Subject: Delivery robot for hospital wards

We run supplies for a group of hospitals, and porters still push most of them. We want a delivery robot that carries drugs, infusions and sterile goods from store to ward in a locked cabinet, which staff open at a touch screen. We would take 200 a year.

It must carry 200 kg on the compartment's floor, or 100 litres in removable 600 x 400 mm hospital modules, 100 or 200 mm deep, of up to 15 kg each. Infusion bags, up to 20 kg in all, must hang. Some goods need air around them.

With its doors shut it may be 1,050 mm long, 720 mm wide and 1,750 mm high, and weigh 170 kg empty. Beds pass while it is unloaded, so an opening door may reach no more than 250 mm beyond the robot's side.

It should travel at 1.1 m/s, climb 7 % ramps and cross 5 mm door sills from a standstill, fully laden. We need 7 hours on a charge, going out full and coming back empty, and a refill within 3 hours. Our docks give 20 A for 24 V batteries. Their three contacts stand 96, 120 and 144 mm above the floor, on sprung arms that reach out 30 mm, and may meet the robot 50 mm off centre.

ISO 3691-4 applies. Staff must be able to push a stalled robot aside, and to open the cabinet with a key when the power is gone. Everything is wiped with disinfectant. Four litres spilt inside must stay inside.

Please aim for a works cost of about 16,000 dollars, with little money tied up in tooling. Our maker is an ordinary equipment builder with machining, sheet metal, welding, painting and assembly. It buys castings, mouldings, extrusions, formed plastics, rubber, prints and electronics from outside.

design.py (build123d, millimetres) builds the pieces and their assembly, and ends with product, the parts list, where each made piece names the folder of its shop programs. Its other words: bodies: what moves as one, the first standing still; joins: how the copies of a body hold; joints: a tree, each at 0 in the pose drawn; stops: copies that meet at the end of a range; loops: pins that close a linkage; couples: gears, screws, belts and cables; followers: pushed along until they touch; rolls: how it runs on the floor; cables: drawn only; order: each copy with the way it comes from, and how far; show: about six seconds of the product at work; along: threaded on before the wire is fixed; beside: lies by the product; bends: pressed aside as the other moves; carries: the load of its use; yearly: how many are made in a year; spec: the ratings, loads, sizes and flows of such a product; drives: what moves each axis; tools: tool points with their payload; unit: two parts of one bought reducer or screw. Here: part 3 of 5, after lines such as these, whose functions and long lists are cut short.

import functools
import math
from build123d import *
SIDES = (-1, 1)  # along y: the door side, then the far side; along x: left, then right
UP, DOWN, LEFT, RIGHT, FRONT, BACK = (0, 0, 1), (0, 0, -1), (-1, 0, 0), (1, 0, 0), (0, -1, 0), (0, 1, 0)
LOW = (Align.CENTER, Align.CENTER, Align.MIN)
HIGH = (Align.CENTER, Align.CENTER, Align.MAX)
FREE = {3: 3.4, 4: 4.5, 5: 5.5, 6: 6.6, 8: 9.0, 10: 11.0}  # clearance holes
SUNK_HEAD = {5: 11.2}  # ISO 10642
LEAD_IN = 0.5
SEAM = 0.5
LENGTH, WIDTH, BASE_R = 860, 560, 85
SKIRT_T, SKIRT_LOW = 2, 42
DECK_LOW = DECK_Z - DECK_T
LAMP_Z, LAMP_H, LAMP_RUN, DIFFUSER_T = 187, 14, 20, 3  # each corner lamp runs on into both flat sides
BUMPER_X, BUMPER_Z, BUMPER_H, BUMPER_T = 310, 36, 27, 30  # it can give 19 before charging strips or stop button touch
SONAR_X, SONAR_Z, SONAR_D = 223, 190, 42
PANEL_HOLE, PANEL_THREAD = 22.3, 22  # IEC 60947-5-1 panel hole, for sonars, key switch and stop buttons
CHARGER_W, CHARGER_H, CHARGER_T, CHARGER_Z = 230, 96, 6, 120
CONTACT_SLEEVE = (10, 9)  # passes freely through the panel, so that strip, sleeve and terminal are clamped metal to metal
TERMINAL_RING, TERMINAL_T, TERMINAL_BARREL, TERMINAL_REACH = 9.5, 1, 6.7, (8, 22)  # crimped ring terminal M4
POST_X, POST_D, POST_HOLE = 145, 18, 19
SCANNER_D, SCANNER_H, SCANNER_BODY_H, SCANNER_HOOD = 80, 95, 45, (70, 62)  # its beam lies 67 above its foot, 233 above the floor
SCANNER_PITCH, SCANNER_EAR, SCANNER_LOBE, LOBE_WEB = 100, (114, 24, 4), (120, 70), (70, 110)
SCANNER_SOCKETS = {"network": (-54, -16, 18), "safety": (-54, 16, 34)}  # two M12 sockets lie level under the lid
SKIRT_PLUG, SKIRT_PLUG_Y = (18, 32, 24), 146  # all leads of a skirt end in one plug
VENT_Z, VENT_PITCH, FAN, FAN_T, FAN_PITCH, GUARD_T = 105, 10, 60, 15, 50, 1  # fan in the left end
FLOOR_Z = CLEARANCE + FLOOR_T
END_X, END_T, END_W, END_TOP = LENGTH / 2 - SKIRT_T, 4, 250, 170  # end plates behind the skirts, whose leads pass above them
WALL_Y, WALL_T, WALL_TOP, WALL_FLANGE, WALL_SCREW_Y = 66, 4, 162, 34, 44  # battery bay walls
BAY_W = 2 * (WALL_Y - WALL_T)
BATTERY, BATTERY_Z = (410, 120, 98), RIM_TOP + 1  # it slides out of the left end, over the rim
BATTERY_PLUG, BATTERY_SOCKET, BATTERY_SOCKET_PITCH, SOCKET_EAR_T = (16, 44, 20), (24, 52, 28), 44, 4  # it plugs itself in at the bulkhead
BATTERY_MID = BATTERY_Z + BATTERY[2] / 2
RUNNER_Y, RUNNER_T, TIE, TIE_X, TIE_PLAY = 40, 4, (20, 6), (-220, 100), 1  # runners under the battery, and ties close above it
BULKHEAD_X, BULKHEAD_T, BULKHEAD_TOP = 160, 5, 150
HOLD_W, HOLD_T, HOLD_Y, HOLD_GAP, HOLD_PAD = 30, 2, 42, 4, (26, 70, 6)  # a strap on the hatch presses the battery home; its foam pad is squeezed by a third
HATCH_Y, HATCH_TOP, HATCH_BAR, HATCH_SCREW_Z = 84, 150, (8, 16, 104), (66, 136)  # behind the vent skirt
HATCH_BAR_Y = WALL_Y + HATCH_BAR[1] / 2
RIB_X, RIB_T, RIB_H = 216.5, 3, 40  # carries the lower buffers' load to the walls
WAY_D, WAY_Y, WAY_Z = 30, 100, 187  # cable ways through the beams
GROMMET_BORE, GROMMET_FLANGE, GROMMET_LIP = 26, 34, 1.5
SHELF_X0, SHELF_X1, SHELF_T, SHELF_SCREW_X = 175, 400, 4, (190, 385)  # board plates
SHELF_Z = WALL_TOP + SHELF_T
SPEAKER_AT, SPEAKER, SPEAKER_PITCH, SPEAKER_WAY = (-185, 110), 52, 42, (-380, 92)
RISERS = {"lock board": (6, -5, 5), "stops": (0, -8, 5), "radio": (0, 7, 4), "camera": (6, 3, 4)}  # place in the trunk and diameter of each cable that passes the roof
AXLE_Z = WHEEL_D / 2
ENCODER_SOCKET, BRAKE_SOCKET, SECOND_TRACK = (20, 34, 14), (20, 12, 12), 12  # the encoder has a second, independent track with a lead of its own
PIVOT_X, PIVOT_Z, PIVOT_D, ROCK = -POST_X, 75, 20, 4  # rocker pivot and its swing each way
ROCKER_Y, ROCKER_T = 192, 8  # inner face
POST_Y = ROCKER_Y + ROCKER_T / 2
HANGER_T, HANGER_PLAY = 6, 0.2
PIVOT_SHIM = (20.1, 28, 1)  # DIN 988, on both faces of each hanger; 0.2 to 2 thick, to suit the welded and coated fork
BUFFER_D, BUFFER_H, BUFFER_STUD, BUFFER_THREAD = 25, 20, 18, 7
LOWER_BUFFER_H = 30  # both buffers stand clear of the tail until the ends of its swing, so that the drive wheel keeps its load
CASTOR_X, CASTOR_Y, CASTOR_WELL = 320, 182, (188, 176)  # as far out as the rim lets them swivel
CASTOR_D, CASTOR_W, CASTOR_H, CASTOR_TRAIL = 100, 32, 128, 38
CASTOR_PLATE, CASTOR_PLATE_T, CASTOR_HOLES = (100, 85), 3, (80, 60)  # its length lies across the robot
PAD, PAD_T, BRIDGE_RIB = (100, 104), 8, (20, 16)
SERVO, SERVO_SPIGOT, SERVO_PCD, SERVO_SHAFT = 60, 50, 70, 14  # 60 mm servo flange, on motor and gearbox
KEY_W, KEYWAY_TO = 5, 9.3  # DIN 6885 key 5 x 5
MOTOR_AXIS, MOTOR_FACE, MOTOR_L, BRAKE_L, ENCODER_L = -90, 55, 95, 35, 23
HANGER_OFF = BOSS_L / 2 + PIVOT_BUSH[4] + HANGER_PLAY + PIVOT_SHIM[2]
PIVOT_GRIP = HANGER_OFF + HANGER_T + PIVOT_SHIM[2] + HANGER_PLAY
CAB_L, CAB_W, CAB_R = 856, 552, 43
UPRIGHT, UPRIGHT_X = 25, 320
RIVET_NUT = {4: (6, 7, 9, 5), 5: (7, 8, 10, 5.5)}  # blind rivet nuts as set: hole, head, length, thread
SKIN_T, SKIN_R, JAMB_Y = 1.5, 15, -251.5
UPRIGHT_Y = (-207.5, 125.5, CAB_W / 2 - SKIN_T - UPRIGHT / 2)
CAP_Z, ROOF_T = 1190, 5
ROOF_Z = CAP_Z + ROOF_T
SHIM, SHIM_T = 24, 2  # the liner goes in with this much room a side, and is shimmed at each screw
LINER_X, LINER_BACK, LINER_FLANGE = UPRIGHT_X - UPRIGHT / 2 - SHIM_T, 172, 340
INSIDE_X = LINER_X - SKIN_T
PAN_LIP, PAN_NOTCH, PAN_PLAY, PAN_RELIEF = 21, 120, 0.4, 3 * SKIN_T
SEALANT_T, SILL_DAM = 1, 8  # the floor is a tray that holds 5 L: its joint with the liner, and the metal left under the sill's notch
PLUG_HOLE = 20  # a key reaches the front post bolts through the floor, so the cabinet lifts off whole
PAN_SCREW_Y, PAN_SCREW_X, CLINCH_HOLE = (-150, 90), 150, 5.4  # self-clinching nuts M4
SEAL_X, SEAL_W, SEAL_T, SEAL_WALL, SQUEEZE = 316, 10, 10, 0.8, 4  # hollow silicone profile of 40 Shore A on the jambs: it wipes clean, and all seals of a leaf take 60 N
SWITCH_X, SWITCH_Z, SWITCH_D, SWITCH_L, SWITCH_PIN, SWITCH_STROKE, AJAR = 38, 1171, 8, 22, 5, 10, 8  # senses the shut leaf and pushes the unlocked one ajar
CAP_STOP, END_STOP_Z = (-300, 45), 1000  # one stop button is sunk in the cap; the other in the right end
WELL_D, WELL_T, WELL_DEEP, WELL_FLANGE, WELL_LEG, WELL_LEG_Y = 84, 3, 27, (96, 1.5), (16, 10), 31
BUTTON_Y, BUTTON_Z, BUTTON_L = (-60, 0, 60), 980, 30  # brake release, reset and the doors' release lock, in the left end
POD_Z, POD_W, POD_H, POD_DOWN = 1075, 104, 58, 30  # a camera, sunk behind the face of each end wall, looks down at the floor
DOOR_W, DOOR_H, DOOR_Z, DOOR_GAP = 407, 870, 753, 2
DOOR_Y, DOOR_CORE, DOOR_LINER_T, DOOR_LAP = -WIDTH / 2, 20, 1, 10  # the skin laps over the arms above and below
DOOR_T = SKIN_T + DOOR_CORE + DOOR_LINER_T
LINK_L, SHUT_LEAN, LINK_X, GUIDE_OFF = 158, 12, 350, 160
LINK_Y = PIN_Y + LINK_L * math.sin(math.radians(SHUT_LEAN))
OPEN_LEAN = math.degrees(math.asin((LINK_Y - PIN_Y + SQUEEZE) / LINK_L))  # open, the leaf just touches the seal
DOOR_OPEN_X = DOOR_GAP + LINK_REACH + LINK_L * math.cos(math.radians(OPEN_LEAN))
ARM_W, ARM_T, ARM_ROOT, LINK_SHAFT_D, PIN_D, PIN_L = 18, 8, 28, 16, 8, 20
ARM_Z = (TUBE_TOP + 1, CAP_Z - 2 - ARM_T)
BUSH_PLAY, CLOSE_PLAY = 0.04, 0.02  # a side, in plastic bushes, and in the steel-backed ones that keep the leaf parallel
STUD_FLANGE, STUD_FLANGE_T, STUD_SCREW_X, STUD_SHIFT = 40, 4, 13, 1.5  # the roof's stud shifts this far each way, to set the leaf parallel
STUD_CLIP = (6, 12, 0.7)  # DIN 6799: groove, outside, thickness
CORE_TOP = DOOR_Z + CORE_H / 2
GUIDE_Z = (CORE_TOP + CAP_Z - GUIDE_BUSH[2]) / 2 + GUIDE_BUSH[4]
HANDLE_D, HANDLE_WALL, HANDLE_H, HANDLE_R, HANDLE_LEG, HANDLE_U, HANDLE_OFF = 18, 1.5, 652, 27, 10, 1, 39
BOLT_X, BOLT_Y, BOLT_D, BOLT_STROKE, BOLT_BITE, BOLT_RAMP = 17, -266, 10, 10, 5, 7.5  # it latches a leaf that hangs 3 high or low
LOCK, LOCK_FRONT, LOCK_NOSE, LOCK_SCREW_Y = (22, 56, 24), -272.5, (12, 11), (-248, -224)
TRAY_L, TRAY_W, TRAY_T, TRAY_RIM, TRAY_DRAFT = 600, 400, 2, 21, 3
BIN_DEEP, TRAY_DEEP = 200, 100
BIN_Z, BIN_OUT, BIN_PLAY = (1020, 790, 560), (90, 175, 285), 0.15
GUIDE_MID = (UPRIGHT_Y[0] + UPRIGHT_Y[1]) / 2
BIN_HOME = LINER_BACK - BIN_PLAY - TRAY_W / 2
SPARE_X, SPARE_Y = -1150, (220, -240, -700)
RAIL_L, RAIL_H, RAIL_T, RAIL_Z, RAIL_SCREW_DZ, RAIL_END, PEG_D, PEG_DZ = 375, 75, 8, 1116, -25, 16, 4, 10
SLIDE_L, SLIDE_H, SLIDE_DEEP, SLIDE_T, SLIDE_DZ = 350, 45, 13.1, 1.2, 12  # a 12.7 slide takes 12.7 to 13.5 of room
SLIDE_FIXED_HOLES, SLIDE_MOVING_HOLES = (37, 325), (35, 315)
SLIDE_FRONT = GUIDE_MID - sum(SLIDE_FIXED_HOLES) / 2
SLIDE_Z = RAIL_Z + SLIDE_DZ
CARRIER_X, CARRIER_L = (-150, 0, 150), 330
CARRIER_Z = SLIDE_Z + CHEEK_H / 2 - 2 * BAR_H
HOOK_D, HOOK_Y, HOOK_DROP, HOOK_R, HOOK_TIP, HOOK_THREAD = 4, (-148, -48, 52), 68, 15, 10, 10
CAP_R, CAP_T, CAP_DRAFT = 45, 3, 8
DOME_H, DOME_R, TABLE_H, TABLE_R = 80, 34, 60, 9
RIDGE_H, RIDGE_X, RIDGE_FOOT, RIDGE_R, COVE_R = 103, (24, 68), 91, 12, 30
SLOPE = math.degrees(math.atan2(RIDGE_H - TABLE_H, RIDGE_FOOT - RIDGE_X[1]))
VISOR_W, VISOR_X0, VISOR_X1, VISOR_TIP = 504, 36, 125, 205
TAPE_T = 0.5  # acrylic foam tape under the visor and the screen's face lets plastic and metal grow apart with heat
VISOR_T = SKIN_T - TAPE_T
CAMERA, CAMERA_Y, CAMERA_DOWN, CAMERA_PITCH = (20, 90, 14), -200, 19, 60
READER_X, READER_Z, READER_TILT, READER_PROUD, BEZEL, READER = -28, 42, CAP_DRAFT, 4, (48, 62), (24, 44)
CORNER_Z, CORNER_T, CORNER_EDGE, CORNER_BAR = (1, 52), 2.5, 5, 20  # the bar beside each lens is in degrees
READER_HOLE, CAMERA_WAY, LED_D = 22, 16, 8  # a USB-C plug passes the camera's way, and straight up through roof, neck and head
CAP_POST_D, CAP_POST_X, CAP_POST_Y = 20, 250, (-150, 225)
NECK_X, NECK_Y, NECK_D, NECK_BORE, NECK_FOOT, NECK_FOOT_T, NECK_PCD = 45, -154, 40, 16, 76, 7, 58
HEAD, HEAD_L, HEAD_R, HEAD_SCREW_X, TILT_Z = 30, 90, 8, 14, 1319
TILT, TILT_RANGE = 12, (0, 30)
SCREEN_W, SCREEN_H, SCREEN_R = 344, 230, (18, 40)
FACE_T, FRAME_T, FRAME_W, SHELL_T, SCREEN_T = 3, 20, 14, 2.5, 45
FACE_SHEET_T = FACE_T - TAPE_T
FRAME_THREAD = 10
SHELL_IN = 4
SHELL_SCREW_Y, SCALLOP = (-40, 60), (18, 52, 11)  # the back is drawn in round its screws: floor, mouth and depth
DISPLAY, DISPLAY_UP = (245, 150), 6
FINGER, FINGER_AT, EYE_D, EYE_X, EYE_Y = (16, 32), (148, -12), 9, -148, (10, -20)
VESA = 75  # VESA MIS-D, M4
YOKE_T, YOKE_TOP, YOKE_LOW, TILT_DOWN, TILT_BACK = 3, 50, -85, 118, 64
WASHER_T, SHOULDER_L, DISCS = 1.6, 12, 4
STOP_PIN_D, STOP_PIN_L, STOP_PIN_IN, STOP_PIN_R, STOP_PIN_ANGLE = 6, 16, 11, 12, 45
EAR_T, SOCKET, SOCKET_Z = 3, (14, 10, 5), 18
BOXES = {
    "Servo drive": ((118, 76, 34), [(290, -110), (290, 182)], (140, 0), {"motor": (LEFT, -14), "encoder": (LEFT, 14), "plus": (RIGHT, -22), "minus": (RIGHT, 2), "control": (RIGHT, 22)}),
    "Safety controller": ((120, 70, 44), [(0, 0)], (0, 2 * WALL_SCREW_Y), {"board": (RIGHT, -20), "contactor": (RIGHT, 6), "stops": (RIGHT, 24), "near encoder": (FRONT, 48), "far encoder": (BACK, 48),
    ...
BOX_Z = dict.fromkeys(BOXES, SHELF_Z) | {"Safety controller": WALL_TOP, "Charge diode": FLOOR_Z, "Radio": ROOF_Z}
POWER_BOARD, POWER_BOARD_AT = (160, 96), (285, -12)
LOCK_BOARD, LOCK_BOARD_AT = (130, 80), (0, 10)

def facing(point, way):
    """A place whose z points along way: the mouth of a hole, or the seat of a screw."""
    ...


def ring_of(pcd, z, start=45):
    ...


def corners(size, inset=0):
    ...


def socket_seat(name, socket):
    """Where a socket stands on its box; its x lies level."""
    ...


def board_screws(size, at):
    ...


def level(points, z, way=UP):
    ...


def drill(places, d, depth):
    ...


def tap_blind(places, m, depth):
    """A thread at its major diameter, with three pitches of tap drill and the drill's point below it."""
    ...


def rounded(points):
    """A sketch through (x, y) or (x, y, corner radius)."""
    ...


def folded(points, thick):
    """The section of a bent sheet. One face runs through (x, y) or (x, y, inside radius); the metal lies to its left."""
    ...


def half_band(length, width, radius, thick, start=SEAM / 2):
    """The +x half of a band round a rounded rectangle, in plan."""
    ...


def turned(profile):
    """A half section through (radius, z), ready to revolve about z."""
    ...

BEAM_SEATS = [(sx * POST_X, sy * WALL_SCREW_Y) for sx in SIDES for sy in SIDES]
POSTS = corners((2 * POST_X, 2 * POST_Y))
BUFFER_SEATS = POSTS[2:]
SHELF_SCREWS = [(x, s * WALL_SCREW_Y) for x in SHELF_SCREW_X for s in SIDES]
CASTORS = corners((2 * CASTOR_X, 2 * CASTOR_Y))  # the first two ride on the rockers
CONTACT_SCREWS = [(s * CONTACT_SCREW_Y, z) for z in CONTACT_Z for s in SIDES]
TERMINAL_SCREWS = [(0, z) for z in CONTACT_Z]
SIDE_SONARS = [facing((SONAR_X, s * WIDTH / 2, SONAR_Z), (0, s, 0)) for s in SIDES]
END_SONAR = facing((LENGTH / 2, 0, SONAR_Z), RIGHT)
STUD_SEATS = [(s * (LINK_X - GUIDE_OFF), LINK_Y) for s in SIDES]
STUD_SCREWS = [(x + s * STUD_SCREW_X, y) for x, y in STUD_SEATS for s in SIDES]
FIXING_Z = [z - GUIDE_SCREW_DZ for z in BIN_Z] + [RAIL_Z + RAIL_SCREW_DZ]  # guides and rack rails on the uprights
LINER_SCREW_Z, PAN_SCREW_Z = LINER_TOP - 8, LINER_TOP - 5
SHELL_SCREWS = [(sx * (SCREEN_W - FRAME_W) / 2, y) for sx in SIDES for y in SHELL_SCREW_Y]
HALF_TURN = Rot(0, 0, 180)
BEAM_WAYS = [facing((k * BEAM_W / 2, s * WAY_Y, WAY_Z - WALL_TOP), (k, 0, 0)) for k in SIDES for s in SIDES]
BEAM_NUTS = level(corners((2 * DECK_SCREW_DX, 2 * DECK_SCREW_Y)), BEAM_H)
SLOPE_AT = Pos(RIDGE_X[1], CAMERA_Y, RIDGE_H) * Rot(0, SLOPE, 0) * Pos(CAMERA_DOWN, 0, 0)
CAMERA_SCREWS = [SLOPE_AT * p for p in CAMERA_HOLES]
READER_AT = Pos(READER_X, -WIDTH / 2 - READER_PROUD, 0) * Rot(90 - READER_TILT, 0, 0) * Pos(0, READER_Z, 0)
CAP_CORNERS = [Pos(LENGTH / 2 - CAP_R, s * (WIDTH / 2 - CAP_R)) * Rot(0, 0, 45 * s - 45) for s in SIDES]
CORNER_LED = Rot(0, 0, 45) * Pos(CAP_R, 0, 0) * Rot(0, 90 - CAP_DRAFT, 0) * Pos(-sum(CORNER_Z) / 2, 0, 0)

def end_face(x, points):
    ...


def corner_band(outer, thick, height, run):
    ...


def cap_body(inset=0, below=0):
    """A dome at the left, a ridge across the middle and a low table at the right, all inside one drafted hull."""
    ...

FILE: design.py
def make_cap():
    with BuildPart() as cap:
        add(cap_body())
        add(cap_body(CAP_T, 5), mode=Mode.SUBTRACT)
        drill([Pos(NECK_X, NECK_Y, RIDGE_H)], NECK_D + 1, RIDGE_H - TABLE_H + 10)
        drill([Pos(*CAP_STOP, DOME_H)], WELL_D + 2 * SEAM, CAP_T)
        drill([READER_AT], READER_HOLE, 20)
        drill(CAMERA_SCREWS, FREE[3], CAP_T)
        drill([SLOPE_AT], CAMERA_WAY, CAP_T)
        drill([p * CORNER_LED * Pos(0, 0, 1) for p in CAP_CORNERS], LED_D, 3 * CAP_T)
    return cap.part


def cap_post(height):
    with BuildPart() as post:
        Cylinder(CAP_POST_D / 2, height - CAP_T - ROOF_T, align=LOW)
        tap_blind([Rot(180, 0, 0)], 5, 14)
    return post.part


def make_dome_post():
    return cap_post(DOME_H)


def make_table_post():
    return cap_post(TABLE_H)


def visor_layer(lift, thick):
    """The dark face of the ridge, which runs out in a crescent on the table; lift is its distance from the cap."""
    top, table, out = RIDGE_H + lift, TABLE_H + lift, lift * math.tan(math.radians(SLOPE / 2))
    section = folded([(VISOR_X0, top), (RIDGE_X[1] + out, top, RIDGE_R + lift), (RIDGE_FOOT + out, table, COVE_R - lift - thick), (VISOR_TIP + 1, table)], thick)
    bend = Vector(RIDGE_X[1] - RIDGE_R * math.tan(math.radians(SLOPE / 2)), RIDGE_H - RIDGE_R)
    edge = bend + Vector(2 * RIDGE_R, 0).rotate(Axis.Z, 90 - SLOPE)
    with BuildPart() as visor:
        extrude(Plane.XZ * section, VISOR_W / 2, both=True)
        with BuildSketch():
            with BuildLine():
                Polyline((VISOR_X1, -VISOR_W / 2), (0, -VISOR_W / 2), (0, VISOR_W / 2), (VISOR_X1, VISOR_W / 2))
                ThreePointArc((VISOR_X1, VISOR_W / 2), (VISOR_TIP, 0), (VISOR_X1, -VISOR_W / 2))
            make_face()
        extrude(amount=2 * RIDGE_H, mode=Mode.INTERSECT)
        notch = rounded([(0, bend.Y), (bend.X, bend.Y), (edge.X, edge.Y), (edge.X, 2 * RIDGE_H), (0, 2 * RIDGE_H)])
        extrude(Plane.XZ.offset(-NECK_Y) * notch, NECK_D / 2 + 1, both=True, mode=Mode.SUBTRACT)
        drill([p * Pos(0, 0, SKIN_T) for p in CAMERA_SCREWS], FREE[3], SKIN_T)
        drill([SLOPE_AT * Pos(0, 0, SKIN_T)], CAMERA_WAY, SKIN_T)
    return visor.part


def make_visor_tape():
    return visor_layer(0, TAPE_T)


def make_visor():
    return visor_layer(TAPE_T, VISOR_T)


def make_reader_bezel():
    with BuildPart() as bezel:
        with BuildSketch(Plane(READER_AT)):
            RectangleRounded(*BEZEL, 6)
        extrude(amount=-20)
        with BuildSketch(Plane(READER_AT)):
            RectangleRounded(READER[0] + SEAM, READER[1] + SEAM, 4)
        extrude(amount=-2, mode=Mode.SUBTRACT)
        drill([READER_AT], READER_HOLE, 20)
        add(cap_body(), mode=Mode.SUBTRACT)
    return bezel.part


def corner_shell(low, high, thick, angle):
    """A sector that lies on the cap's drafted corner, about the corner's axis."""
    r = [CAP_R - z * math.tan(math.radians(CAP_DRAFT)) for z in (low, high)]
    with BuildPart() as shell:
        revolve(Rot(0, 0, 45 - angle / 2) * turned([(r[0], low), (r[0] + thick, low), (r[1] + thick, high), (r[1], high)]), Axis.Z, angle)
    return shell.part


def make_corner_frame():
    low, high = CORNER_Z
    with BuildPart() as frame:
        add(corner_shell(low, high, CORNER_T, 90))
        add(corner_shell(low + CORNER_EDGE, high - CORNER_EDGE / 2, 2 * CORNER_T, 90 - 2 * CORNER_BAR), mode=Mode.SUBTRACT)
    return frame.part


def make_corner_lens():
    low, high = CORNER_Z
    return corner_shell(low + CORNER_EDGE + SEAM / 2, high - CORNER_EDGE / 2 - SEAM / 2, CORNER_T, 89 - 2 * CORNER_BAR)

# ---------------------------------------------------------------- neck and screen

NECK_H = TILT_Z - HEAD / 2 - ROOF_Z


def make_neck():
    r, foot, bore = NECK_D / 2, NECK_FOOT / 2, NECK_BORE / 2
    with BuildPart() as neck:
        revolve(turned([(bore, 0), (foot, 0), (foot, NECK_FOOT_T - LEAD_IN), (foot - LEAD_IN, NECK_FOOT_T), (r, NECK_FOOT_T), (r, NECK_H - LEAD_IN), (r - LEAD_IN, NECK_H), (bore, NECK_H)]), Axis.Z)
        drill(ring_of(NECK_PCD, NECK_FOOT_T), FREE[5], NECK_FOOT_T)
        tap_blind(level([(s * HEAD_SCREW_X, 0) for s in SIDES], NECK_H), 5, 14)
    return neck.part


STOP_PINS = [Rot(STOP_PIN_ANGLE, 0, 0) * facing((s * HEAD_L / 2, STOP_PIN_R, 0), (s, 0, 0)) for s in SIDES]


def make_tilt_head():
    with BuildPart() as head:
        with BuildSketch(Plane.YZ):
            RectangleRounded(HEAD, HEAD, HEAD_R)
        extrude(amount=HEAD_L / 2, both=True)
        drill([Pos(0, 0, HEAD / 2)], NECK_BORE, HEAD)
        drill(level([(s * HEAD_SCREW_X, 0) for s in SIDES], HEAD / 2), FREE[5], HEAD)
        tap_blind([facing((s * HEAD_L / 2, 0, 0), (s, 0, 0)) for s in SIDES], 6, 14)
        drill(STOP_PINS, STOP_PIN_D, STOP_PIN_IN + 2)
    return head.part


def screen_outline(inset):
    x, y, top, low = SCREEN_W / 2 - inset, SCREEN_H / 2 - inset, max(SCREEN_R[0] - inset, 8), SCREEN_R[1] - inset
    return rounded([(-x, -y, low), (x, -y, low), (x, y, top), (-x, y, top)])


def face_layer(thick):
    with BuildPart() as face:
        with BuildSketch():
            add(screen_outline(1))
            with Locations((0, DISPLAY_UP)):
                RectangleRounded(DISPLAY[0] + 2 * SEAM, DISPLAY[1] + 2 * SEAM, 1.5, mode=Mode.SUBTRACT)
            with Locations(FINGER_AT):
                RectangleRounded(FINGER[0] + SEAM, FINGER[1] + SEAM, 6, mode=Mode.SUBTRACT)
            with Locations(*[(EYE_X, y) for y in EYE_Y]):
                Circle((EYE_D + SEAM) / 2, mode=Mode.SUBTRACT)
        extrude(amount=-thick)
    return face.part


def make_screen_face():
    return face_layer(FACE_SHEET_T)


def make_face_tape():
    return face_layer(TAPE_T)


def make_screen_frame():
    with BuildPart() as frame:
        with BuildSketch(Plane.XY.offset(-FACE_T)):
            add(screen_outline(0))
            add(screen_outline(FRAME_W), mode=Mode.SUBTRACT)
        extrude(amount=-FRAME_T)
        tap_blind(level(SHELL_SCREWS, -FACE_T - FRAME_T, DOWN), 4, FRAME_THREAD)
    return frame.part


SHELL_H = SCREEN_T - FACE_T - FRAME_T


def shell_body(inset):
    """The hump of the screen's back, rising from its flange."""
    x, y, (floor, mouth, deep) = SCREEN_W / 2 - SHELL_IN, SCREEN_H / 2 - SHELL_IN, SCALLOP
    scallops = [p for at in SHELL_SCREW_Y for p in ((x, at - mouth / 2, 12), (x - deep, at - floor / 2, 10), (x - deep, at + floor / 2, 10), (x, at + mouth / 2, 12))]
    half = [(x, -y, SCREEN_R[1] - SHELL_IN), *scallops, (x, y, SCREEN_R[0] - SHELL_IN)]
    with BuildPart() as body:
        with BuildSketch():
            add(rounded(half + [(-u, *rest) for u, *rest in half[::-1]]))
            if inset:
                offset(amount=-inset)
        extrude(amount=SHELL_H - inset, taper=5)
        fillet(body.edges().group_by(Axis.Z)[-1], 5.5 - inset)
    return body.part


def make_screen_back():
    with BuildPart() as back:
        extrude(screen_outline(0), SHELL_T)
        add(shell_body(0))
        add(shell_body(SHELL_T), mode=Mode.SUBTRACT)
        drill(level(SHELL_SCREWS, SHELL_T), FREE[4], SHELL_T)
        drill(level(corners((VESA, VESA)), SHELL_H), FREE[4], SHELL_T)
        drill([Pos(0, 0, SHELL_H)], 20, SHELL_T)  # the display's socket
    return back.part


def make_screen_yoke():
    """A channel on the screen's back, whose ears reach down to the tilt axis."""
    x, back, deep, low = HEAD_L / 2 + WASHER_T + YOKE_T, -SCREEN_T, -TILT_BACK - 21, -TILT_DOWN - 16
    section = folded([(x, deep), (x, back, YOKE_T), (-x, back, YOKE_T), (-x, deep)], YOKE_T)
    clear = back - 2 * YOKE_T - 1
    ears = rounded([(YOKE_TOP, back), (YOKE_TOP, back - 22, 5), (YOKE_LOW, deep, 20), (low, deep, 14), (low, clear, 12), (YOKE_LOW, clear), (YOKE_LOW, back)])
    upright_pin = STOP_PIN_ANGLE - 90  # the stop pin's bearing, seen from the upright screen
    slot = CenterArc((-TILT_DOWN, -TILT_BACK), STOP_PIN_R, upright_pin + TILT_RANGE[0] + 1, TILT_RANGE[1] - TILT_RANGE[0] - 2)
    with BuildPart() as yoke:
        extrude(Plane.XZ * section, -low, both=True)
        extrude(Plane.YZ * ears, x, both=True, mode=Mode.INTERSECT)
        with BuildSketch(Plane.YZ):
            with Locations((-TILT_DOWN, -TILT_BACK)):
                Circle(4.1)
            SlotArc(slot, STOP_PIN_D + 0.4)
        extrude(amount=x, both=True, mode=Mode.SUBTRACT)
        drill(level(corners((VESA, VESA)), back), FREE[4], YOKE_T)
        drill([Pos(0, 0, back)], 24, YOKE_T)
    return yoke.part


# ---------------------------------------------------------------- bought parts

SCREW_HEADS = {  # head diameter, height and key
    "ISO7380": {3: (5.7, 1.65, 2), 4: (7.6, 2.2, 2.5), 5: (9.5, 2.75, 3), 6: (10.5, 3.3, 4)},
    "ISO4762": {3: (5.5, 3, 2.5), 4: (7, 4, 3), 5: (8.5, 5, 4), 6: (10, 6, 5), 8: (13, 8, 6), 10: (16, 10, 8)},
    "ISO10642": {5: (SUNK_HEAD[5], 3.1, 3)},
    "ISO4026": {4: (4, 3.5, 2)},
}


@functools.cache
def make_screw(standard, m, length):
    across, high, key = SCREW_HEADS[standard][m]
    head = {
        "ISO7380": [(m / 2, 0), (across / 2, 0), (across / 2, 0.15 * high), (0.4 * across, 0.65 * high), (0.7 * key, high)],
        "ISO4762": [(m / 2, 0), (across / 2, 0), (across / 2, 0.9 * high), (0.45 * across, high)],
        "ISO10642": [(m / 2, -high), (across / 2, 0)],
        "ISO4026": [(m / 2, 0)],
    }[standard]
    top = head[-1][1]
    with BuildPart() as screw:
        revolve(turned([(0, -length), (m / 2, -length), *head, (0, top)]), Axis.Z)
        with BuildSketch(Plane.XY.offset(top)):
            RegularPolygon(key / 2, 6, major_radius=False)
        extrude(amount=-0.55 * high, mode=Mode.SUBTRACT)
    return screw.part


def make_ring(bore, outside, thick):
    with BuildPart() as ring:
        Cylinder(outside / 2, thick, align=LOW)
        if bore:
            Cylinder(bore / 2, thick, align=LOW, mode=Mode.SUBTRACT)
    return ring.part


def make_bush(bore, outside, length, flange, thick, play=BUSH_PLAY):
    """A flanged plain bush, with the play that it has once pressed in."""
    r = bore / 2 + play
    with BuildPart() as bush:
        revolve(turned([(r, thick - length), (outside / 2 - 0.4, thick - length), (outside / 2, thick - length + 0.8), (outside / 2, 0), (flange / 2, 0), (flange / 2, thick), (r, thick)]), Axis.Z)
    return bush.part


def make_circlip(groove, thick, _):
    with BuildPart() as ring:
        with BuildSketch():
            with Locations((0, 0.6)):
                Circle(groove / 2 + 2.4)
            with Locations((0, -groove / 2 - 1.5)):
                RectangleRounded(12, 5, 1.5)
            Circle(groove / 2, mode=Mode.SUBTRACT)
            Rectangle(4, groove, align=(Align.CENTER, Align.MAX), mode=Mode.SUBTRACT)
            with Locations(*[(s * 4, -groove / 2 - 1.8) for s in SIDES]):
                Circle(1, mode=Mode.SUBTRACT)
        extrude(amount=thick)
    return ring.part


def make_clinch_nut():
    with BuildPart() as nut:
        revolve(turned([(2, -0.9), (2.7, -0.9), (2.7, 0), (3.95, 0), (3.95, 2), (2, 2)]), Axis.Z)
    return nut.part


def make_rivet_nut(m):
    hole, across, length, thread = RIVET_NUT[m]
    r, head, neck = hole / 2, across / 2, m / 2 + 0.3
    with BuildPart() as nut:
        revolve(turned([(neck, 0), (head, 0), (r, r - head), (r, 0.4 - length), (r - 0.4, -length), (m / 2, -length), (m / 2, thread - length), (neck, thread - length)]), Axis.Z)
    return nut.part


def make_grommet(panel):
    bore, hole, flange = GROMMET_BORE / 2, WAY_D / 2, GROMMET_FLANGE / 2
    with BuildPart() as grommet:
        revolve(turned([(bore, GROMMET_LIP, 1), (flange, GROMMET_LIP, 1), (flange, 0), (hole, 0), (hole, -panel), (hole + 1, -panel), (hole, -panel - GROMMET_LIP), (bore, -panel - GROMMET_LIP, 1)]), Axis.Z)
    return grommet.part


def make_cable_entry():
    """A grommet with a thick skin that grips each of the trunk's cables and carries its weight."""
    with BuildPart() as entry:
        add(make_grommet(ROOF_T))
        Cylinder(WAY_D / 2 - 1, ROOF_T, align=HIGH)
        for x, y, d in RISERS.values():
            drill([Pos(x, y)], d, ROOF_T)
    return entry.part


def make_pan_sealant():
    """Fills the joint between floor pan and liner, and the pan's open corners."""
    x, back = INSIDE_X - SEALANT_T, LINER_BACK - SEALANT_T
    with BuildPart() as bead:
        with BuildSketch():
            add(rounded([(-INSIDE_X, JAMB_Y), (INSIDE_X, JAMB_Y), (INSIDE_X, LINER_BACK, SKIN_T), (-INSIDE_X, LINER_BACK, SKIN_T)]))
            with Locations((0, (JAMB_Y + back) / 2)):
                Rectangle(2 * (x - PAN_RELIEF), back - JAMB_Y, mode=Mode.SUBTRACT)
                Rectangle(2 * x, back - JAMB_Y - 2 * PAN_RELIEF, mode=Mode.SUBTRACT)
        extrude(amount=PAN_LIP)
    return bead.part


def make_ring_terminal():
    """Its barrel points along x."""
    near, far = TERMINAL_REACH
    with BuildPart() as terminal:
        with BuildSketch():
            Circle(TERMINAL_RING / 2)
            Rectangle(near + 2, TERMINAL_RING / 2, align=(Align.MIN, Align.CENTER))
            Circle(FREE[4] / 2, mode=Mode.SUBTRACT)
        extrude(amount=TERMINAL_T)
        with Locations(facing((near, 0, TERMINAL_BARREL / 2 - SEAM), RIGHT)):
            Cylinder(TERMINAL_BARREL / 2, far - near, align=LOW)
    return terminal.part


def make_nut(m, flats, high):
    with BuildPart() as nut:
        with BuildSketch():
            RegularPolygon(flats / 2, 6, major_radius=False)
            Circle(m / 2, mode=Mode.SUBTRACT)
        extrude(amount=high)
    return nut.part


def make_link_pin():
    with BuildPart() as pin:
        Cylinder(PIN_D / 2, PIN_L, align=LOW)
        chamfer(pin.edges().filter_by(GeomType.CIRCLE), LEAD_IN)
        drill([Rot(180, 0, 0)], 5, 8)  # takes a screw to pull it out
    return pin.part


def make_handle_plug():
    bore = HANDLE_D / 2 - HANDLE_WALL
    core, tip = bore - 1.5, bore + 0.04  # its ribs are 0.6 wider than the bore, and are drawn as they lie folded in it
    ribs = [p for z in (-8, -5.5, -3) for p in ((core, z), (tip, z + 0.4), (tip, z + 1), (core, z + 1))]
    with BuildPart() as plug:
        revolve(turned([(0, -8), *ribs, (core, 0), (HANDLE_D / 2, 0), (HANDLE_D / 2, 1.5, 1), (0, 1.5)]), Axis.Z)
    return plug.part


def make_guide_clip():
    groove, outside, thick = STUD_CLIP
    with BuildPart() as clip:
        with BuildSketch():
            Circle(outside / 2)
            Circle(groove / 2, mode=Mode.SUBTRACT)
            Polygon((0, 0.42 * groove), (0, -0.42 * groove), (outside, -0.42 * groove), (outside, 0.42 * groove), align=None, mode=Mode.SUBTRACT)
        extrude(amount=thick)
    return clip.part


def make_shoulder_screw():
    with BuildPart() as screw:
        revolve(turned([(0, -11), (3, -11), (3, 0), (4, 0), (4, SHOULDER_L), (6.5, SHOULDER_L), (6.5, SHOULDER_L + 5.5), (0, SHOULDER_L + 5.5)]), Axis.Z)
        with BuildSketch(Plane.XY.offset(SHOULDER_L + 5.5)):
            RegularPolygon(2, 6, major_radius=False)
        extrude(amount=-3.3, mode=Mode.SUBTRACT)
    return screw.part


DISC_T, DISC_H = 0.9, 1.25  # DIN 2093 A 16, drawn unloaded; each is pressed down 0.2 and gives 790 N


def make_disc_spring():
    with BuildPart() as disc:
        revolve(turned([(8, 0), (8, DISC_T), (4.1, DISC_H), (4.1, DISC_H - DISC_T)]), Axis.Z)
    return disc.part


def make_buffer():
    with BuildPart() as buffer:
        Cylinder(BUFFER_D / 2, BUFFER_H, align=LOW)
        fillet(buffer.edges().group_by(Axis.Z)[-1], 2)
        Cylinder(3, BUFFER_STUD, align=HIGH)
    return buffer.part


def make_lower_buffer():
    with BuildPart() as buffer:
        Cylinder(BUFFER_D / 2, LOWER_BUFFER_H, align=LOW)
        fillet(buffer.edges().group_by(Axis.Z)[-1], 2)
        drill([Rot(180, 0, 0)], 6, BUFFER_THREAD)
    return buffer.part


def make_lid_rest():
    with BuildPart() as rest:
        with BuildSketch():
            RegularPolygon(3.5, 6, major_radius=False)
        extrude(amount=DECK_LOW - SHELF_Z)
        Cylinder(2, 8, align=HIGH)
    return rest.part


def make_shim():
    """Its slot lies along x."""
    with BuildPart() as shim:
        with BuildSketch():
            RectangleRounded(SHIM, SHIM, 3)
            SlotCenterPoint((SHIM / 2, 0), (0, 0), 6, mode=Mode.SUBTRACT)
        extrude(amount=SHIM_T)
    return shim.part


def make_floor_plug():
    r = PLUG_HOLE / 2
    with BuildPart() as plug:
        revolve(turned([(0, 1), (r + 2, 1, 0.8), (r + 2, 0), (r, 0), (r, -SKIN_T), (r + 0.8, -SKIN_T), (r - 0.5, -SKIN_T - 2), (r - 2, -SKIN_T - 2), (r - 2, 0), (0, 0)]), Axis.Z)
    return plug.part


CASTOR_RACE, CASTOR_RACE_H, CASTOR_HUB, CASTOR_AXLE, FORK_T = 64, 10, 44, 10, 2.5
CASTOR_AXIS = Location((-CASTOR_TRAIL, 0, CASTOR_D / 2 - CASTOR_H), (90, 0, 0))


def make_castor_plate():
    crown = CASTOR_PLATE_T + CASTOR_RACE_H + FORK_T
    with BuildPart() as plate:
        with BuildSketch():
            RectangleRounded(*CASTOR_PLATE, 7)
        extrude(amount=-CASTOR_PLATE_T)
        drill(level(corners(CASTOR_HOLES), 0), FREE[8], CASTOR_PLATE_T)
        with Locations((0, 0, -CASTOR_PLATE_T)):  # upper ball race
            Cone(0.46 * CASTOR_RACE, 0.36 * CASTOR_RACE, CASTOR_RACE_H / 2, align=HIGH)
        Cylinder(6, crown + 0.2, align=HIGH)  # king pin, riveted under the fork
        with Locations((0, 0, -crown - 0.2)):
            Cone(6, 9, 3, align=HIGH)
    return plate.part


def make_castor_fork():
    top = -CASTOR_PLATE_T - CASTOR_RACE_H
    with BuildPart() as fork:
        with BuildSketch(Plane.YZ):
            with Locations((0, top - CASTOR_H)):
                RectangleRounded(CASTOR_HUB + 2 * FORK_T, 2 * CASTOR_H, 2.5 * FORK_T)
                RectangleRounded(CASTOR_HUB, 2 * (CASTOR_H - FORK_T), 1.5 * FORK_T, mode=Mode.SUBTRACT)
        extrude(amount=CASTOR_D, both=True)
        axle = CASTOR_D / 2 - CASTOR_H
        legs = rounded([(-CASTOR_RACE / 2, top), (CASTOR_RACE / 2, top), (CASTOR_RACE / 2, top - CASTOR_RACE_H), (6 - CASTOR_TRAIL, axle - 13, 10), (-CASTOR_TRAIL - 15, axle - 13, 10)])
        extrude(Plane.XZ * legs, CASTOR_D, both=True, mode=Mode.INTERSECT)
        with Locations((0, 0, top)):  # lower ball race
            Cone(CASTOR_RACE / 2, 0.46 * CASTOR_RACE, CASTOR_RACE_H / 2, align=LOW)
            Cylinder(6.1, 3 * CASTOR_RACE_H, mode=Mode.SUBTRACT)
        with Locations(CASTOR_AXIS):
            Cylinder(CASTOR_AXLE / 2, CASTOR_HUB + 2 * FORK_T)
        with BuildSketch(*[Plane(CASTOR_AXIS).offset(s * (CASTOR_HUB / 2 + FORK_T + 3)) for s in SIDES]):
            RegularPolygon(8, 6, major_radius=False)
        extrude(amount=3, both=True)
    return fork.part


def make_castor_wheel():
    r, w, hub = CASTOR_D / 2, CASTOR_W / 2, CASTOR_HUB / 2 - 0.2
    half = [(CASTOR_AXLE / 2 + 0.1, hub), (11, hub), (11, 6), (33, 6), (36, w), (r, w, 5)]
    with BuildPart() as wheel:
        revolve(CASTOR_AXIS * turned(half + [(x, -z, *rest) for x, z, *rest in half[::-1]]), Axis(CASTOR_AXIS.position, BACK))
    return wheel.part


MOTOR_AT = Pos(MOTOR_FACE, 0, MOTOR_AXIS) * Rot(0, 90, 0)  # z runs from the motor's face to its encoder


def make_gearbox():
    with BuildPart() as case:
        Box(SERVO + 2, SERVO + 2, 10, align=HIGH)
        Cylinder(SERVO_SPIGOT / 2 - 0.02, 3, align=LOW)
        Cylinder(SERVO / 2 - 1, -MOTOR_AXIS, align=HIGH)
        with Locations((-SERVO / 2, 0, MOTOR_AXIS)):
            Box(SERVO / 2 + MOTOR_FACE, SERVO, SERVO, align=(Align.MIN, Align.CENTER, Align.CENTER))
        drill([Pos(0, 0, 3)], 17.2, 20)
        drill([Pos(0, 0, -16)], 41, -MOTOR_AXIS - 16)
        drill([MOTOR_AT], SERVO_SPIGOT, 4)
        drill([MOTOR_AT], 20, 7)
        drill([MOTOR_AT * Pos(0, 0, -6.8)], 27, MOTOR_FACE + 5)  # the input hub runs in here, on a bearing of its own
        drill(ring_of(SERVO_PCD, 0), 5, 10)
        drill([MOTOR_AT * p for p in ring_of(SERVO_PCD, 0)], 5, 12)
    return case.part


def make_gearbox_output():
    with BuildPart() as output:
        pinion = [(0, MOTOR_AXIS + 6), (5.8, MOTOR_AXIS + 6), (12.8, MOTOR_AXIS + 13), (12.8, MOTOR_AXIS + 14)]
        revolve(turned([*pinion, (20, MOTOR_AXIS + 14), (20, -16.2), (8.5, -16.2), (8.5, 4), (SERVO_SHAFT / 2 - 0.01, 4), (SERVO_SHAFT / 2 - 0.01, 34), (SERVO_SHAFT / 2 - 1, 35), (0, 35)]), Axis.Z)
        with Locations((0, 0, 7)):  # its key
            Box(KEYWAY_TO - 0.3, KEY_W - 0.03, 25, align=(Align.MIN, Align.CENTER, Align.MIN))
    return output.part


def make_gearbox_input():
    with BuildPart() as hub:
        revolve(turned([(0, 6 - MOTOR_FACE), (5.8, 6 - MOTOR_FACE), (12.8, 13 - MOTOR_FACE), (12.8, -7), (0, -7)]), Axis.Z)
        drill([Pos(0, 0, -7)], SERVO_SHAFT, 23.2)
        with Locations((0, 0, -7)):
            Box(KEYWAY_TO, KEY_W, 23.2, align=(Align.MIN, Align.CENTER, Align.MAX), mode=Mode.SUBTRACT)
    return hub.part


def motor_section():
    with BuildSketch() as section:
        Rectangle(SERVO, SERVO)
        with PolarLocations(SERVO_PCD / 2 + 4, 4, 45):  # reliefs for the screws and their key
            Circle(10, mode=Mode.SUBTRACT)
    return section.sketch


def make_motor_stator():
    with BuildPart() as case:
        extrude(motor_section(), MOTOR_L)
        Box(SERVO, SERVO, 7, align=LOW)
        Cylinder(SERVO_SPIGOT / 2 - 0.02, 3, align=HIGH)
        with Locations((-SERVO / 2, 0, MOTOR_L - 15)):  # socket for power
            Box(20, 20, 22)
        drill([Pos(0, 0, MOTOR_L)], 31, MOTOR_L - 12)
        drill([Pos(0, 0, 12)], SERVO_SHAFT + 0.1, 15)
        drill(ring_of(SERVO_PCD, 7), FREE[5], 7)
    return case.part


def make_motor_rotor():
    end = MOTOR_L + BRAKE_L + 12
    with BuildPart() as rotor:
        revolve(turned([(0, -30), (SERVO_SHAFT / 2 - 0.01, -30), (SERVO_SHAFT / 2 - 0.01, 12.2), (15, 12.2), (15, MOTOR_L - 0.2), (5, MOTOR_L - 0.2), (5, end), (0, end)]), Axis.Z)
        with Locations((0, 0, -28)):  # its key
            Box(KEYWAY_TO - 0.3, KEY_W - 0.03, 20, align=(Align.MIN, Align.CENTER, Align.MIN))
    return rotor.part


def make_motor_brake():
    with BuildPart() as brake:
        extrude(Pos(0, 0, MOTOR_L) * motor_section(), BRAKE_L)
        with Locations((-SERVO / 2, 0, MOTOR_L + BRAKE_L / 2)):
            Box(*BRAKE_SOCKET)
        drill([Pos(0, 0, MOTOR_L + BRAKE_L)], 10.1, BRAKE_L)
    return brake.part


def make_motor_encoder():
    with BuildPart() as encoder:
        with Locations((0, 0, MOTOR_L + BRAKE_L)):
            Cylinder(26, ENCODER_L, align=LOW)
            with Locations((-SERVO / 2, 0, 4)):
                Box(*ENCODER_SOCKET, align=LOW)
            Cylinder(5.2, 13, align=LOW, mode=Mode.SUBTRACT)
    return encoder.part


def make_battery():
    """From the middle of the end that plugs in; a grip stands on the other end."""
    with BuildPart() as battery:
        Box(*BATTERY, align=(Align.MAX, Align.CENTER, Align.CENTER))
        fillet(battery.edges(), 4)
        Box(*BATTERY_PLUG, align=(Align.MIN, Align.CENTER, Align.CENTER))
        with BuildSketch(Plane.XY.offset(BATTERY[2] / 2 - 20)):
            with Locations((-BATTERY[0], 0)):
                RectangleRounded(72, 108, 14)
                RectangleRounded(56, 92, 6, mode=Mode.SUBTRACT)
        extrude(amount=12)
    return battery.part


def make_battery_socket():
    with BuildPart() as socket_body:
        Box(*BATTERY_SOCKET, align=(Align.MIN, Align.CENTER, Align.CENTER))
        Box(SOCKET_EAR_T, BATTERY_SOCKET[2], BATTERY_SOCKET_PITCH + 12, align=(Align.MIN, Align.CENTER, Align.CENTER))
        Box(BATTERY_PLUG[0], BATTERY_PLUG[1] + SEAM, BATTERY_PLUG[2] + SEAM, align=(Align.MIN, Align.CENTER, Align.CENTER), mode=Mode.SUBTRACT)
        drill(end_face(SOCKET_EAR_T, [(0, s * BATTERY_SOCKET_PITCH / 2) for s in SIDES]), FREE[4], SOCKET_EAR_T)
    return socket_body.part


def make_skirt_plug():
    """The socket on the skirt, with the plug of the base's lead latched in from below."""
    with BuildPart() as plug:
        Box(*SKIRT_PLUG, align=(Align.MAX, Align.CENTER, Align.CENTER))
        with Locations((-SKIRT_PLUG[0] / 2, 0, -SKIRT_PLUG[2] / 2)):
            Box(SKIRT_PLUG[0] - 6, SKIRT_PLUG[1] - 6, SKIRT_PLUG[2] / 2, align=HIGH)
    return plug.part


def make_box(name):
    """A boxed unit with cooling ribs, standing on two screwed ears."""
    (x, y, z), _, pitch, sockets = BOXES[name]
    with BuildPart() as unit:
        Box(x, y, z, align=LOW)
        fillet(unit.edges().filter_by(Axis.Z), 3)
        if y >= 50:
            with Locations((0, 0, z)):
                with GridLocations(0, 10, 1, y // 10 - 1):
                    Box(x, 4, 6, mode=Mode.SUBTRACT)
        with Locations(*[socket_seat(name, socket) for socket in sockets]):
            Box(*SOCKET, align=LOW)
        Box(pitch[0] + 14 if pitch[0] else x - 10, pitch[1] + 14 if pitch[1] else y - 10, EAR_T, align=LOW)
        drill(level([(s * pitch[0] / 2, s * pitch[1] / 2) for s in SIDES], EAR_T), FREE[4], EAR_T)
    return unit.part


def make_scanner():
    """It looks along x and 135 degrees to either side; its square back carries the sockets."""
    r, (root, crown) = SCANNER_D / 2, SCANNER_HOOD
    with BuildPart() as scanner:
        with BuildSketch():
            Circle(r)
            add(rounded([(0, -r), (0, r), (-r, r, 6), (-r, -r, 6)]))
        extrude(amount=SCANNER_BODY_H)
        with Locations((0, 0, SCANNER_BODY_H)):
            Cone(root / 2, crown / 2, SCANNER_H - SCANNER_BODY_H, align=LOW)
        with BuildSketch():
            RectangleRounded(*SCANNER_EAR[:2], 4, rotation=90)
        extrude(amount=SCANNER_EAR[2])
        with Locations(*[facing(end, LEFT) for end in SCANNER_SOCKETS.values()]):
            Cylinder(6, 16, align=HIGH)
        drill(level([(0, s * SCANNER_PITCH / 2) for s in SIDES], SCANNER_EAR[2]), FREE[4], SCANNER_EAR[2])
    return scanner.part


def make_fan():
    with BuildPart() as fan:
        with BuildSketch():
            RectangleRounded(FAN, FAN, 4)
            Circle(FAN / 2 - 1.5, mode=Mode.SUBTRACT)
            Circle(14.5)
            with PolarLocations(21.5, 7):
                Rectangle(17, 2, rotation=20)
        extrude(amount=FAN_T)
        drill(level(corners((FAN_PITCH, FAN_PITCH)), FAN_T), 4.3, FAN_T)
    return fan.part


def make_fan_guard():
    with BuildPart() as guard:
        with BuildSketch():
            for r in (FAN / 2 - 1, 22, 15, 8):
                Circle(r + 0.75)
                Circle(r - 0.75, mode=Mode.SUBTRACT)
            for angle in (45, -45):
                Rectangle(FAN_PITCH * math.sqrt(2), 1.5, rotation=angle)
            with Locations(*corners((FAN_PITCH, FAN_PITCH))):
                Circle(4)
                Circle(FREE[4] / 2, mode=Mode.SUBTRACT)
        extrude(amount=GUARD_T)
    return guard.part


def make_speaker():
    with BuildPart() as speaker:
        with BuildSketch():
            RectangleRounded(SPEAKER, SPEAKER, 4)
        extrude(amount=2)
        revolve(turned([(0, 2), (24, 2), (14, 16), (20, 16), (20, 30), (0, 30)]), Axis.Z)
        Cone(22, 8, 10, align=LOW, mode=Mode.SUBTRACT)
        drill(level(corners((SPEAKER_PITCH, SPEAKER_PITCH)), 2), FREE[4], 2)
    return speaker.part


def make_sonar():
    with BuildPart() as sonar:
        revolve(turned([(0, -22), (PANEL_THREAD / 2, -22), (PANEL_THREAD / 2, 0), (SONAR_D / 2, 0), (SONAR_D / 2 - 2, 4), (10, 4), (9, 3), (0, 3)]), Axis.Z)
    return sonar.part


def make_key_switch():
    with BuildPart() as switch:
        revolve(turned([(0, -30), (PANEL_THREAD / 2, -30), (PANEL_THREAD / 2, 0), (14.5, 0), (13, 6), (0, 6)]), Axis.Z)
        with Locations((0, 0, 6)):
            Box(2, 9, 6, mode=Mode.SUBTRACT)
    return switch.part


def make_push_button():
    with BuildPart() as button:
        revolve(turned([(0, -BUTTON_L), (PANEL_THREAD / 2, -BUTTON_L), (PANEL_THREAD / 2, 0), (14.5, 0), (13, 4), (9.5, 4), (9.5, 3), (0, 3)]), Axis.Z)
    return button.part


def make_door_switch():
    with BuildPart() as switch:
        Cylinder(SWITCH_D / 2, SWITCH_L, align=HIGH)
        drill([Location()], SWITCH_PIN + 0.1, SWITCH_L - 4)
    return switch.part


def make_door_plunger():
    tip = JAMB_Y + SKIN_T - DOOR_Y - DOOR_T + AJAR
    with BuildPart() as plunger:
        with Locations((0, 0, tip)):
            Cylinder(SWITCH_PIN / 2, tip + SWITCH_L - 4 - SWITCH_STROKE, align=HIGH)
        fillet(plunger.edges().group_by(Axis.Z)[-1], 2)
    return plunger.part


def make_panel_nut():
    with BuildPart() as nut:
        with BuildSketch(Plane.XY.offset(-SKIRT_T)):
            Circle(14.5)
            with PolarLocations(14.5, 12):
                Circle(1.4, mode=Mode.SUBTRACT)
            Circle(PANEL_THREAD / 2, mode=Mode.SUBTRACT)
        extrude(amount=-6)
    return nut.part


def make_stop_body():
    with BuildPart() as body:
        revolve(turned([(0, -13), (PANEL_THREAD / 2, -13), (PANEL_THREAD / 2, 0), (14.75, 0), (14.75, 11, 1.2), (9.2, 11), (9.2, 5), (0, 5)]), Axis.Z)
    return body.part


def make_stop_head():
    with BuildPart() as head:
        revolve(turned([(0, 10.2), (9, 10.2), (9, 20), (20, 20, 1.5), (20, 39, 9.5), (0, 39)]), Axis.Z)
    return head.part


def make_stop_contacts():
    with BuildPart() as contacts:
        with Locations((0, 0, -13)):
            Box(29.5, 29.5, 6, align=HIGH)
            with GridLocations(10, 0, 2, 1):
                Box(9.7, 38, 34, align=HIGH)
    return contacts.part


def make_bumper():
    with BuildPart() as bumper:
        extrude(Pos(0, 0, BUMPER_Z) * half_band(LENGTH + 2 * BUMPER_T, WIDTH + 2 * BUMPER_T, BASE_R + BUMPER_T, BUMPER_T, BUMPER_X), BUMPER_H)
        nose = bumper.faces().filter_by(Axis.X).sort_by(Axis.X)[-1].edges().filter_by(Axis.Y)
        fillet(nose, 9)
    return bumper.part


def make_lamp_strip():
    return corner_band(BASE_R - SKIRT_T, 3, LAMP_H + 8, LAMP_RUN + 4)


def make_corner_led():
    with BuildPart() as led:
        revolve(turned([(0, -0.5), (LED_D / 2, -0.5), (LED_D / 2, -CAP_T - 0.45), (5.5, -CAP_T - 0.45), (5.5, -10), (0, -10)]), Axis.Z)
    return led.part


def make_lock():
    """Its nose reaches down through the roof, and guides the bolt close above the leaf."""
    with BuildPart() as lock:
        with Locations((0, LOCK_FRONT)):
            Box(*LOCK, align=(Align.CENTER, Align.MIN, Align.MIN))
        with Locations((0, BOLT_Y)):
            Cylinder(LOCK_NOSE[0] / 2, LOCK_NOSE[1], align=HIGH)
        drill([facing((0, BOLT_Y, -LOCK_NOSE[1]), DOWN)], BOLT_D + 0.1, LOCK_NOSE[1] + LOCK[2] - 2)
        drill(level([(0, y) for y in LOCK_SCREW_Y], LOCK[2]), FREE[4], LOCK[2])
    return lock.part


def make_lock_bolt():
    tip = CORE_TOP - BOLT_BITE - ROOF_Z
    with BuildPart() as bolt:
        with Locations((0, BOLT_Y, tip)):
            Cylinder(BOLT_D / 2, LOCK[2] - 2 - BOLT_STROKE - tip, align=LOW)
        ramp = rounded([(BOLT_Y - BOLT_D / 2, tip), (BOLT_Y + BOLT_D / 2 - LEAD_IN, tip), (BOLT_Y - BOLT_D / 2, tip + BOLT_RAMP)])  # the closing door lifts it
        extrude(Plane.YZ * ramp, BOLT_D, both=True, mode=Mode.SUBTRACT)
    return bolt.part


def make_depth_camera():
    with BuildPart() as camera:
        with BuildSketch():
            RectangleRounded(CAMERA[0], CAMERA[1], 8)
        extrude(amount=CAMERA[2])
        drill(level([(0, y) for y in (-30, -10, 10, 30)], CAMERA[2]), 9, 1)
        drill(level([(0, s * CAMERA_PITCH / 2) for s in SIDES], 0, DOWN), 3, 7)
    return camera.part


def make_code_reader():
    with BuildPart() as reader:
        with BuildSketch():
            RectangleRounded(*READER, 4)
        extrude(amount=-2)
        Cylinder(10, 14, align=HIGH)
    return reader.part


def make_display():
    back = SHELL_T - SCREEN_T
    with BuildPart() as display:
        with BuildSketch():
            with Locations((0, DISPLAY_UP)):
                RectangleRounded(*DISPLAY, 1.5)
        extrude(amount=-FACE_T)
        with Locations((0, DISPLAY_UP, -FACE_T)):
            Box(DISPLAY[0] + 18, DISPLAY[1] + 18, 12, align=HIGH)
        with Locations((0, 0, back)):
            Box(170, 100, -back - FACE_T, align=LOW)
        drill(level(corners((VESA, VESA)), back, DOWN), 4, 9)
    return display.part


def make_finger_reader():
    with BuildPart() as reader:
        with BuildSketch():
            RectangleRounded(*FINGER, 6)
        extrude(amount=-FACE_T)
        with Locations((-1, 0, -FACE_T)):
            Box(FINGER[0] + 4, FINGER[1] + 10, 8, align=HIGH)
    return reader.part


def make_face_camera():
    with BuildPart() as camera:
        with Locations(*[(0, y) for y in EYE_Y]):
            Cylinder(EYE_D / 2, FACE_T, align=HIGH)
        with Locations((0, sum(EYE_Y) / 2, -FACE_T)):
            Box(16, 56, 6, align=HIGH)
    return camera.part


def slide_rail(height, web, lip, start, holes, d):
    """One channel of a ball slide: it runs to -x from its front end, and z = 0 is the cabinet's side."""
    with BuildPart() as rail:
        with BuildSketch(Plane.YZ):
            with Locations((0, (web + lip) / 2)):
                Rectangle(height, abs(lip - web))
            with Locations((0, (web + lip) / 2 + math.copysign(SLIDE_T, lip - web))):
                Rectangle(height - 2 * SLIDE_T, abs(lip - web), mode=Mode.SUBTRACT)
        extrude(amount=start - SLIDE_L)
        drill(level([(-x, 0) for x in holes], SLIDE_DEEP), d, SLIDE_DEEP)
    return rail.part


def make_slide_outer():
    return slide_rail(SLIDE_H, 0, 10.9, 0, SLIDE_FIXED_HOLES, FREE[4])


def make_slide_middle():
    with BuildPart() as rail:
        add(slide_rail(37.4, 3.6, 11.3, 3, SLIDE_FIXED_HOLES, 10))
        with Locations(*[Location((-SLIDE_L / 2, s * y, 7.6), (0, 90, 0)) for s in SIDES for y in (19.5, 16.7)]):
            Cylinder(1.75, SLIDE_L - 8)
    return rail.part


def make_slide_inner():
    return slide_rail(29.8, SLIDE_DEEP, 5.2, 3, SLIDE_MOVING_HOLES, FREE[4])


# ---------------------------------------------------------------- where the copies stand

HERE = [Location()]
BOTH_ENDS = [HALF_TURN, Location()]
DRIVES = [Location((0, s * ROCKER_Y, AXLE_Z), (-90 * s, 0, 0)) for s in SIDES]
MOTORS = [p * MOTOR_AT for p in DRIVES]
CASTOR_SEATS = [Pos(x, y, CASTOR_H) for x, y in CASTORS]
DOORS = [Location((s * DOOR_OPEN_X, DOOR_Y - SQUEEZE, DOOR_Z), (0, 90 - 90 * s, 0)) for s in SIDES]

LINKS = [Pos(s * LINK_X, LINK_Y) * Rot(0, 0, s * (90 - OPEN_LEAN) - 90) for s in SIDES]
GUIDES = [Pos(-s * GUIDE_OFF, 0, GUIDE_Z) * p for s, p in zip(SIDES, LINKS)]
CAP = Pos(0, 0, CAP_Z)
TILT_AT = Pos(NECK_X, NECK_Y, TILT_Z)
TILT_ENDS = [TILT_AT * facing((s * HEAD_L / 2, 0, 0), (s, 0, 0)) for s in SIDES]
SCREEN = TILT_AT * Rot(90 - TILT, 0, 0) * Pos(0, TILT_DOWN, TILT_BACK)
WALLS = [Pos(s * INSIDE_X, GUIDE_MID) * Rot(0, 0, 90 + 90 * s) for s in SIDES]  # x points into the cabinet
SLIDES = [Location(Plane((s * (INSIDE_X - RAIL_T), SLIDE_FRONT, SLIDE_Z), x_dir=FRONT, z_dir=(-s, 0, 0))) for s in SIDES]
SONARS = SIDE_SONARS + [END_SONAR, HALF_TURN * END_SONAR]
BASKET = Pos(SPARE_X, SPARE_Y[2])
UPSIDE_DOWN = Rot(180, 0, 0)
DISC_SEAT = 3 * WASHER_T + YOKE_T
DISC_PAIRS = [DISC_SEAT + (2 * k + 1) * (SHOULDER_L - DISC_SEAT) / DISCS for k in range(DISCS // 2)]
FAN_AT = Location((END_T - END_X, 0, VENT_Z), (0, 90, 0))
CONTACT_SEATS = [facing((LENGTH / 2, y, z), LEFT) for y, z in CONTACT_SCREWS]
SLEEVES = [facing((LENGTH / 2 + CHARGER_T, y, z), LEFT) for y, z in TERMINAL_SCREWS]
TERMINALS = [Location(Plane((LENGTH / 2 + CHARGER_T - CONTACT_SLEEVE[1], y, z), x_dir=barrel, z_dir=LEFT)) for (y, z), barrel in zip(TERMINAL_SCREWS, (BACK, FRONT, BACK))]
ARMS = [LINKS[0] * Pos(0, 0, z + ARM_T) * UPSIDE_DOWN for z in ARM_Z] + [LINKS[1] * Pos(0, 0, z) for z in ARM_Z]  # all set screws face the back
BOARD_POSTS = level(board_screws(POWER_BOARD, POWER_BOARD_AT), WALL_TOP) + level(board_screws(LOCK_BOARD, LOCK_BOARD_AT), CAP_Z)
CASTOR_PLATES = [p * Rot(0, 0, 90) for p in CASTOR_SEATS]
DOOR_STUDS = [p * Pos(LINK_L, 0, CORE_TOP - GUIDE_Z) for p in GUIDES]
ROOF_STUDS = [Pos(x, y, CAP_Z) * UPSIDE_DOWN for x, y in STUD_SEATS]
STUD_TOPS = level(STUD_SCREWS, ROOF_Z + STUD_FLANGE_T)
BACK_POSTS = [Pos(s * UPRIGHT_X, UPRIGHT_Y[2]) * Rot(0, 0, -90) for s in SIDES]
BEAMS = [Pos(s * POST_X, 0, WALL_TOP) for s in SIDES]
UPRIGHTS = [Pos(s * UPRIGHT_X, y) * Rot(0, 0, 90 - 90 * s) for s in SIDES for y in UPRIGHT_Y[:2]]
TOP_RAILS = [Pos(s * UPRIGHT_X, 0, CAP_Z) for s in SIDES]
HOOKS = [Pos(x, y, CARRIER_Z) for x in CARRIER_X for y in HOOK_Y]
PIVOTS = [facing((PIVOT_X, s * POST_Y, PIVOT_Z), BACK) for s in SIDES]
SHELF_SEATS = [(s * x, y) for s in SIDES for x, y in SHELF_SCREWS]
PODS = [turn * Pos(CAB_L / 2, 0, POD_Z) for turn in BOTH_ENDS]
TRAYS = [Pos(0, BIN_HOME - out, z) for z, out in zip(BIN_Z, BIN_OUT)] + [Pos(SPARE_X, SPARE_Y[1], BIN_DEEP - TRAY_T), Pos(SPARE_X, SPARE_Y[0], TRAY_DEEP - TRAY_T)]  # under the rim: three bins, deep and shallow tray
SHIMMED = [(s, y, z) for s in SIDES for y in UPRIGHT_Y[:2] for z in FIXING_Z] + [(s, y, PAN_SCREW_Z) for s in SIDES for y in PAN_SCREW_Y]


def each(places, *inner):
    return [p * q for p in places for q in inner]


def lifted(places, z):
    return each(places, Pos(0, 0, z))


AT = {
    "Floor plate": HERE,
    "Rim": BOTH_ENDS,
    "Wheel gate": BOTH_ENDS,
    "Floor rib": [Pos(RIB_X, 0, FLOOR_Z)],
    "Side wall": BOTH_ENDS,
    "Weld nut": level(BEAM_SEATS, WALL_TOP - WALL_T, DOWN),
    "Hatch bar": [Pos(END_T - END_X, s * HATCH_BAR_Y, sum(HATCH_SCREW_Z) / 2) for s in SIDES],
    "Battery hatch": HERE,
    "Battery runner": [Pos(0, s * RUNNER_Y) for s in SIDES],
    "Bay tie": [Pos(x, 0, BATTERY_Z + BATTERY[2] + TIE_PLAY) for x in TIE_X],
    "Bulkhead": HERE,
    "Charger plate": HERE,
    "Fan plate": [HALF_TURN],
    "Castor bridge": [Pos(CASTOR_X, 0, CASTOR_H)],
    "Bridge rib": [Pos(CASTOR_X, k * (BAY_W + WALL_T), CASTOR_H + PAD_T) for k in (-1, 0, 1)],
    "Cross beam": BEAMS,
    "Beam grommet": each(BEAMS, *BEAM_WAYS),
    "Deck nut": each(BEAMS, *BEAM_NUTS),
    "Beam bush": [Pos(x, y, WALL_TOP) for x, y in POSTS],
    "Hanger": [Pos(PIVOT_X, s * POST_Y + k * (HANGER_OFF + HANGER_T / 2), PIVOT_Z) for s in SIDES for k in SIDES],
    "Pivot pin": PIVOTS,
    "Pivot circlip": [facing((PIVOT_X, s * POST_Y + k * PIVOT_GRIP, PIVOT_Z), (0, k, 0)) for s in SIDES for k in SIDES],
    "Pivot shim": [facing((PIVOT_X, s * POST_Y + k * y, PIVOT_Z), (0, k, 0)) for y in (HANGER_OFF - PIVOT_SHIM[2], HANGER_OFF + HANGER_T) for s in SIDES for k in SIDES],
    "Lower buffer": level(BUFFER_SEATS, FLOOR_Z),
    "Upper buffer": level(BUFFER_SEATS, WALL_TOP, DOWN),
    "Battery": [Pos(BULKHEAD_X, 0, BATTERY_MID)],
    "Battery socket": [Pos(BULKHEAD_X + BULKHEAD_T, 0, BATTERY_MID)],
    "Battery strap": [Pos(0, 0, VENT_Z)],
    "Battery pad": [Location((BULKHEAD_X - BATTERY[0] - HOLD_GAP, 0, VENT_Z), (0, 90, 0))],
    "Power shelf": HERE,
    "Computer shelf": HERE,
    "Lid rest": level([p for p in SHELF_SEATS if abs(p[0]) == SHELF_SCREW_X[1]], SHELF_Z),
    **{name: [Pos(x, y, BOX_Z[name]) for x, y in middles] for name, (_, middles, *_) in BOXES.items()},
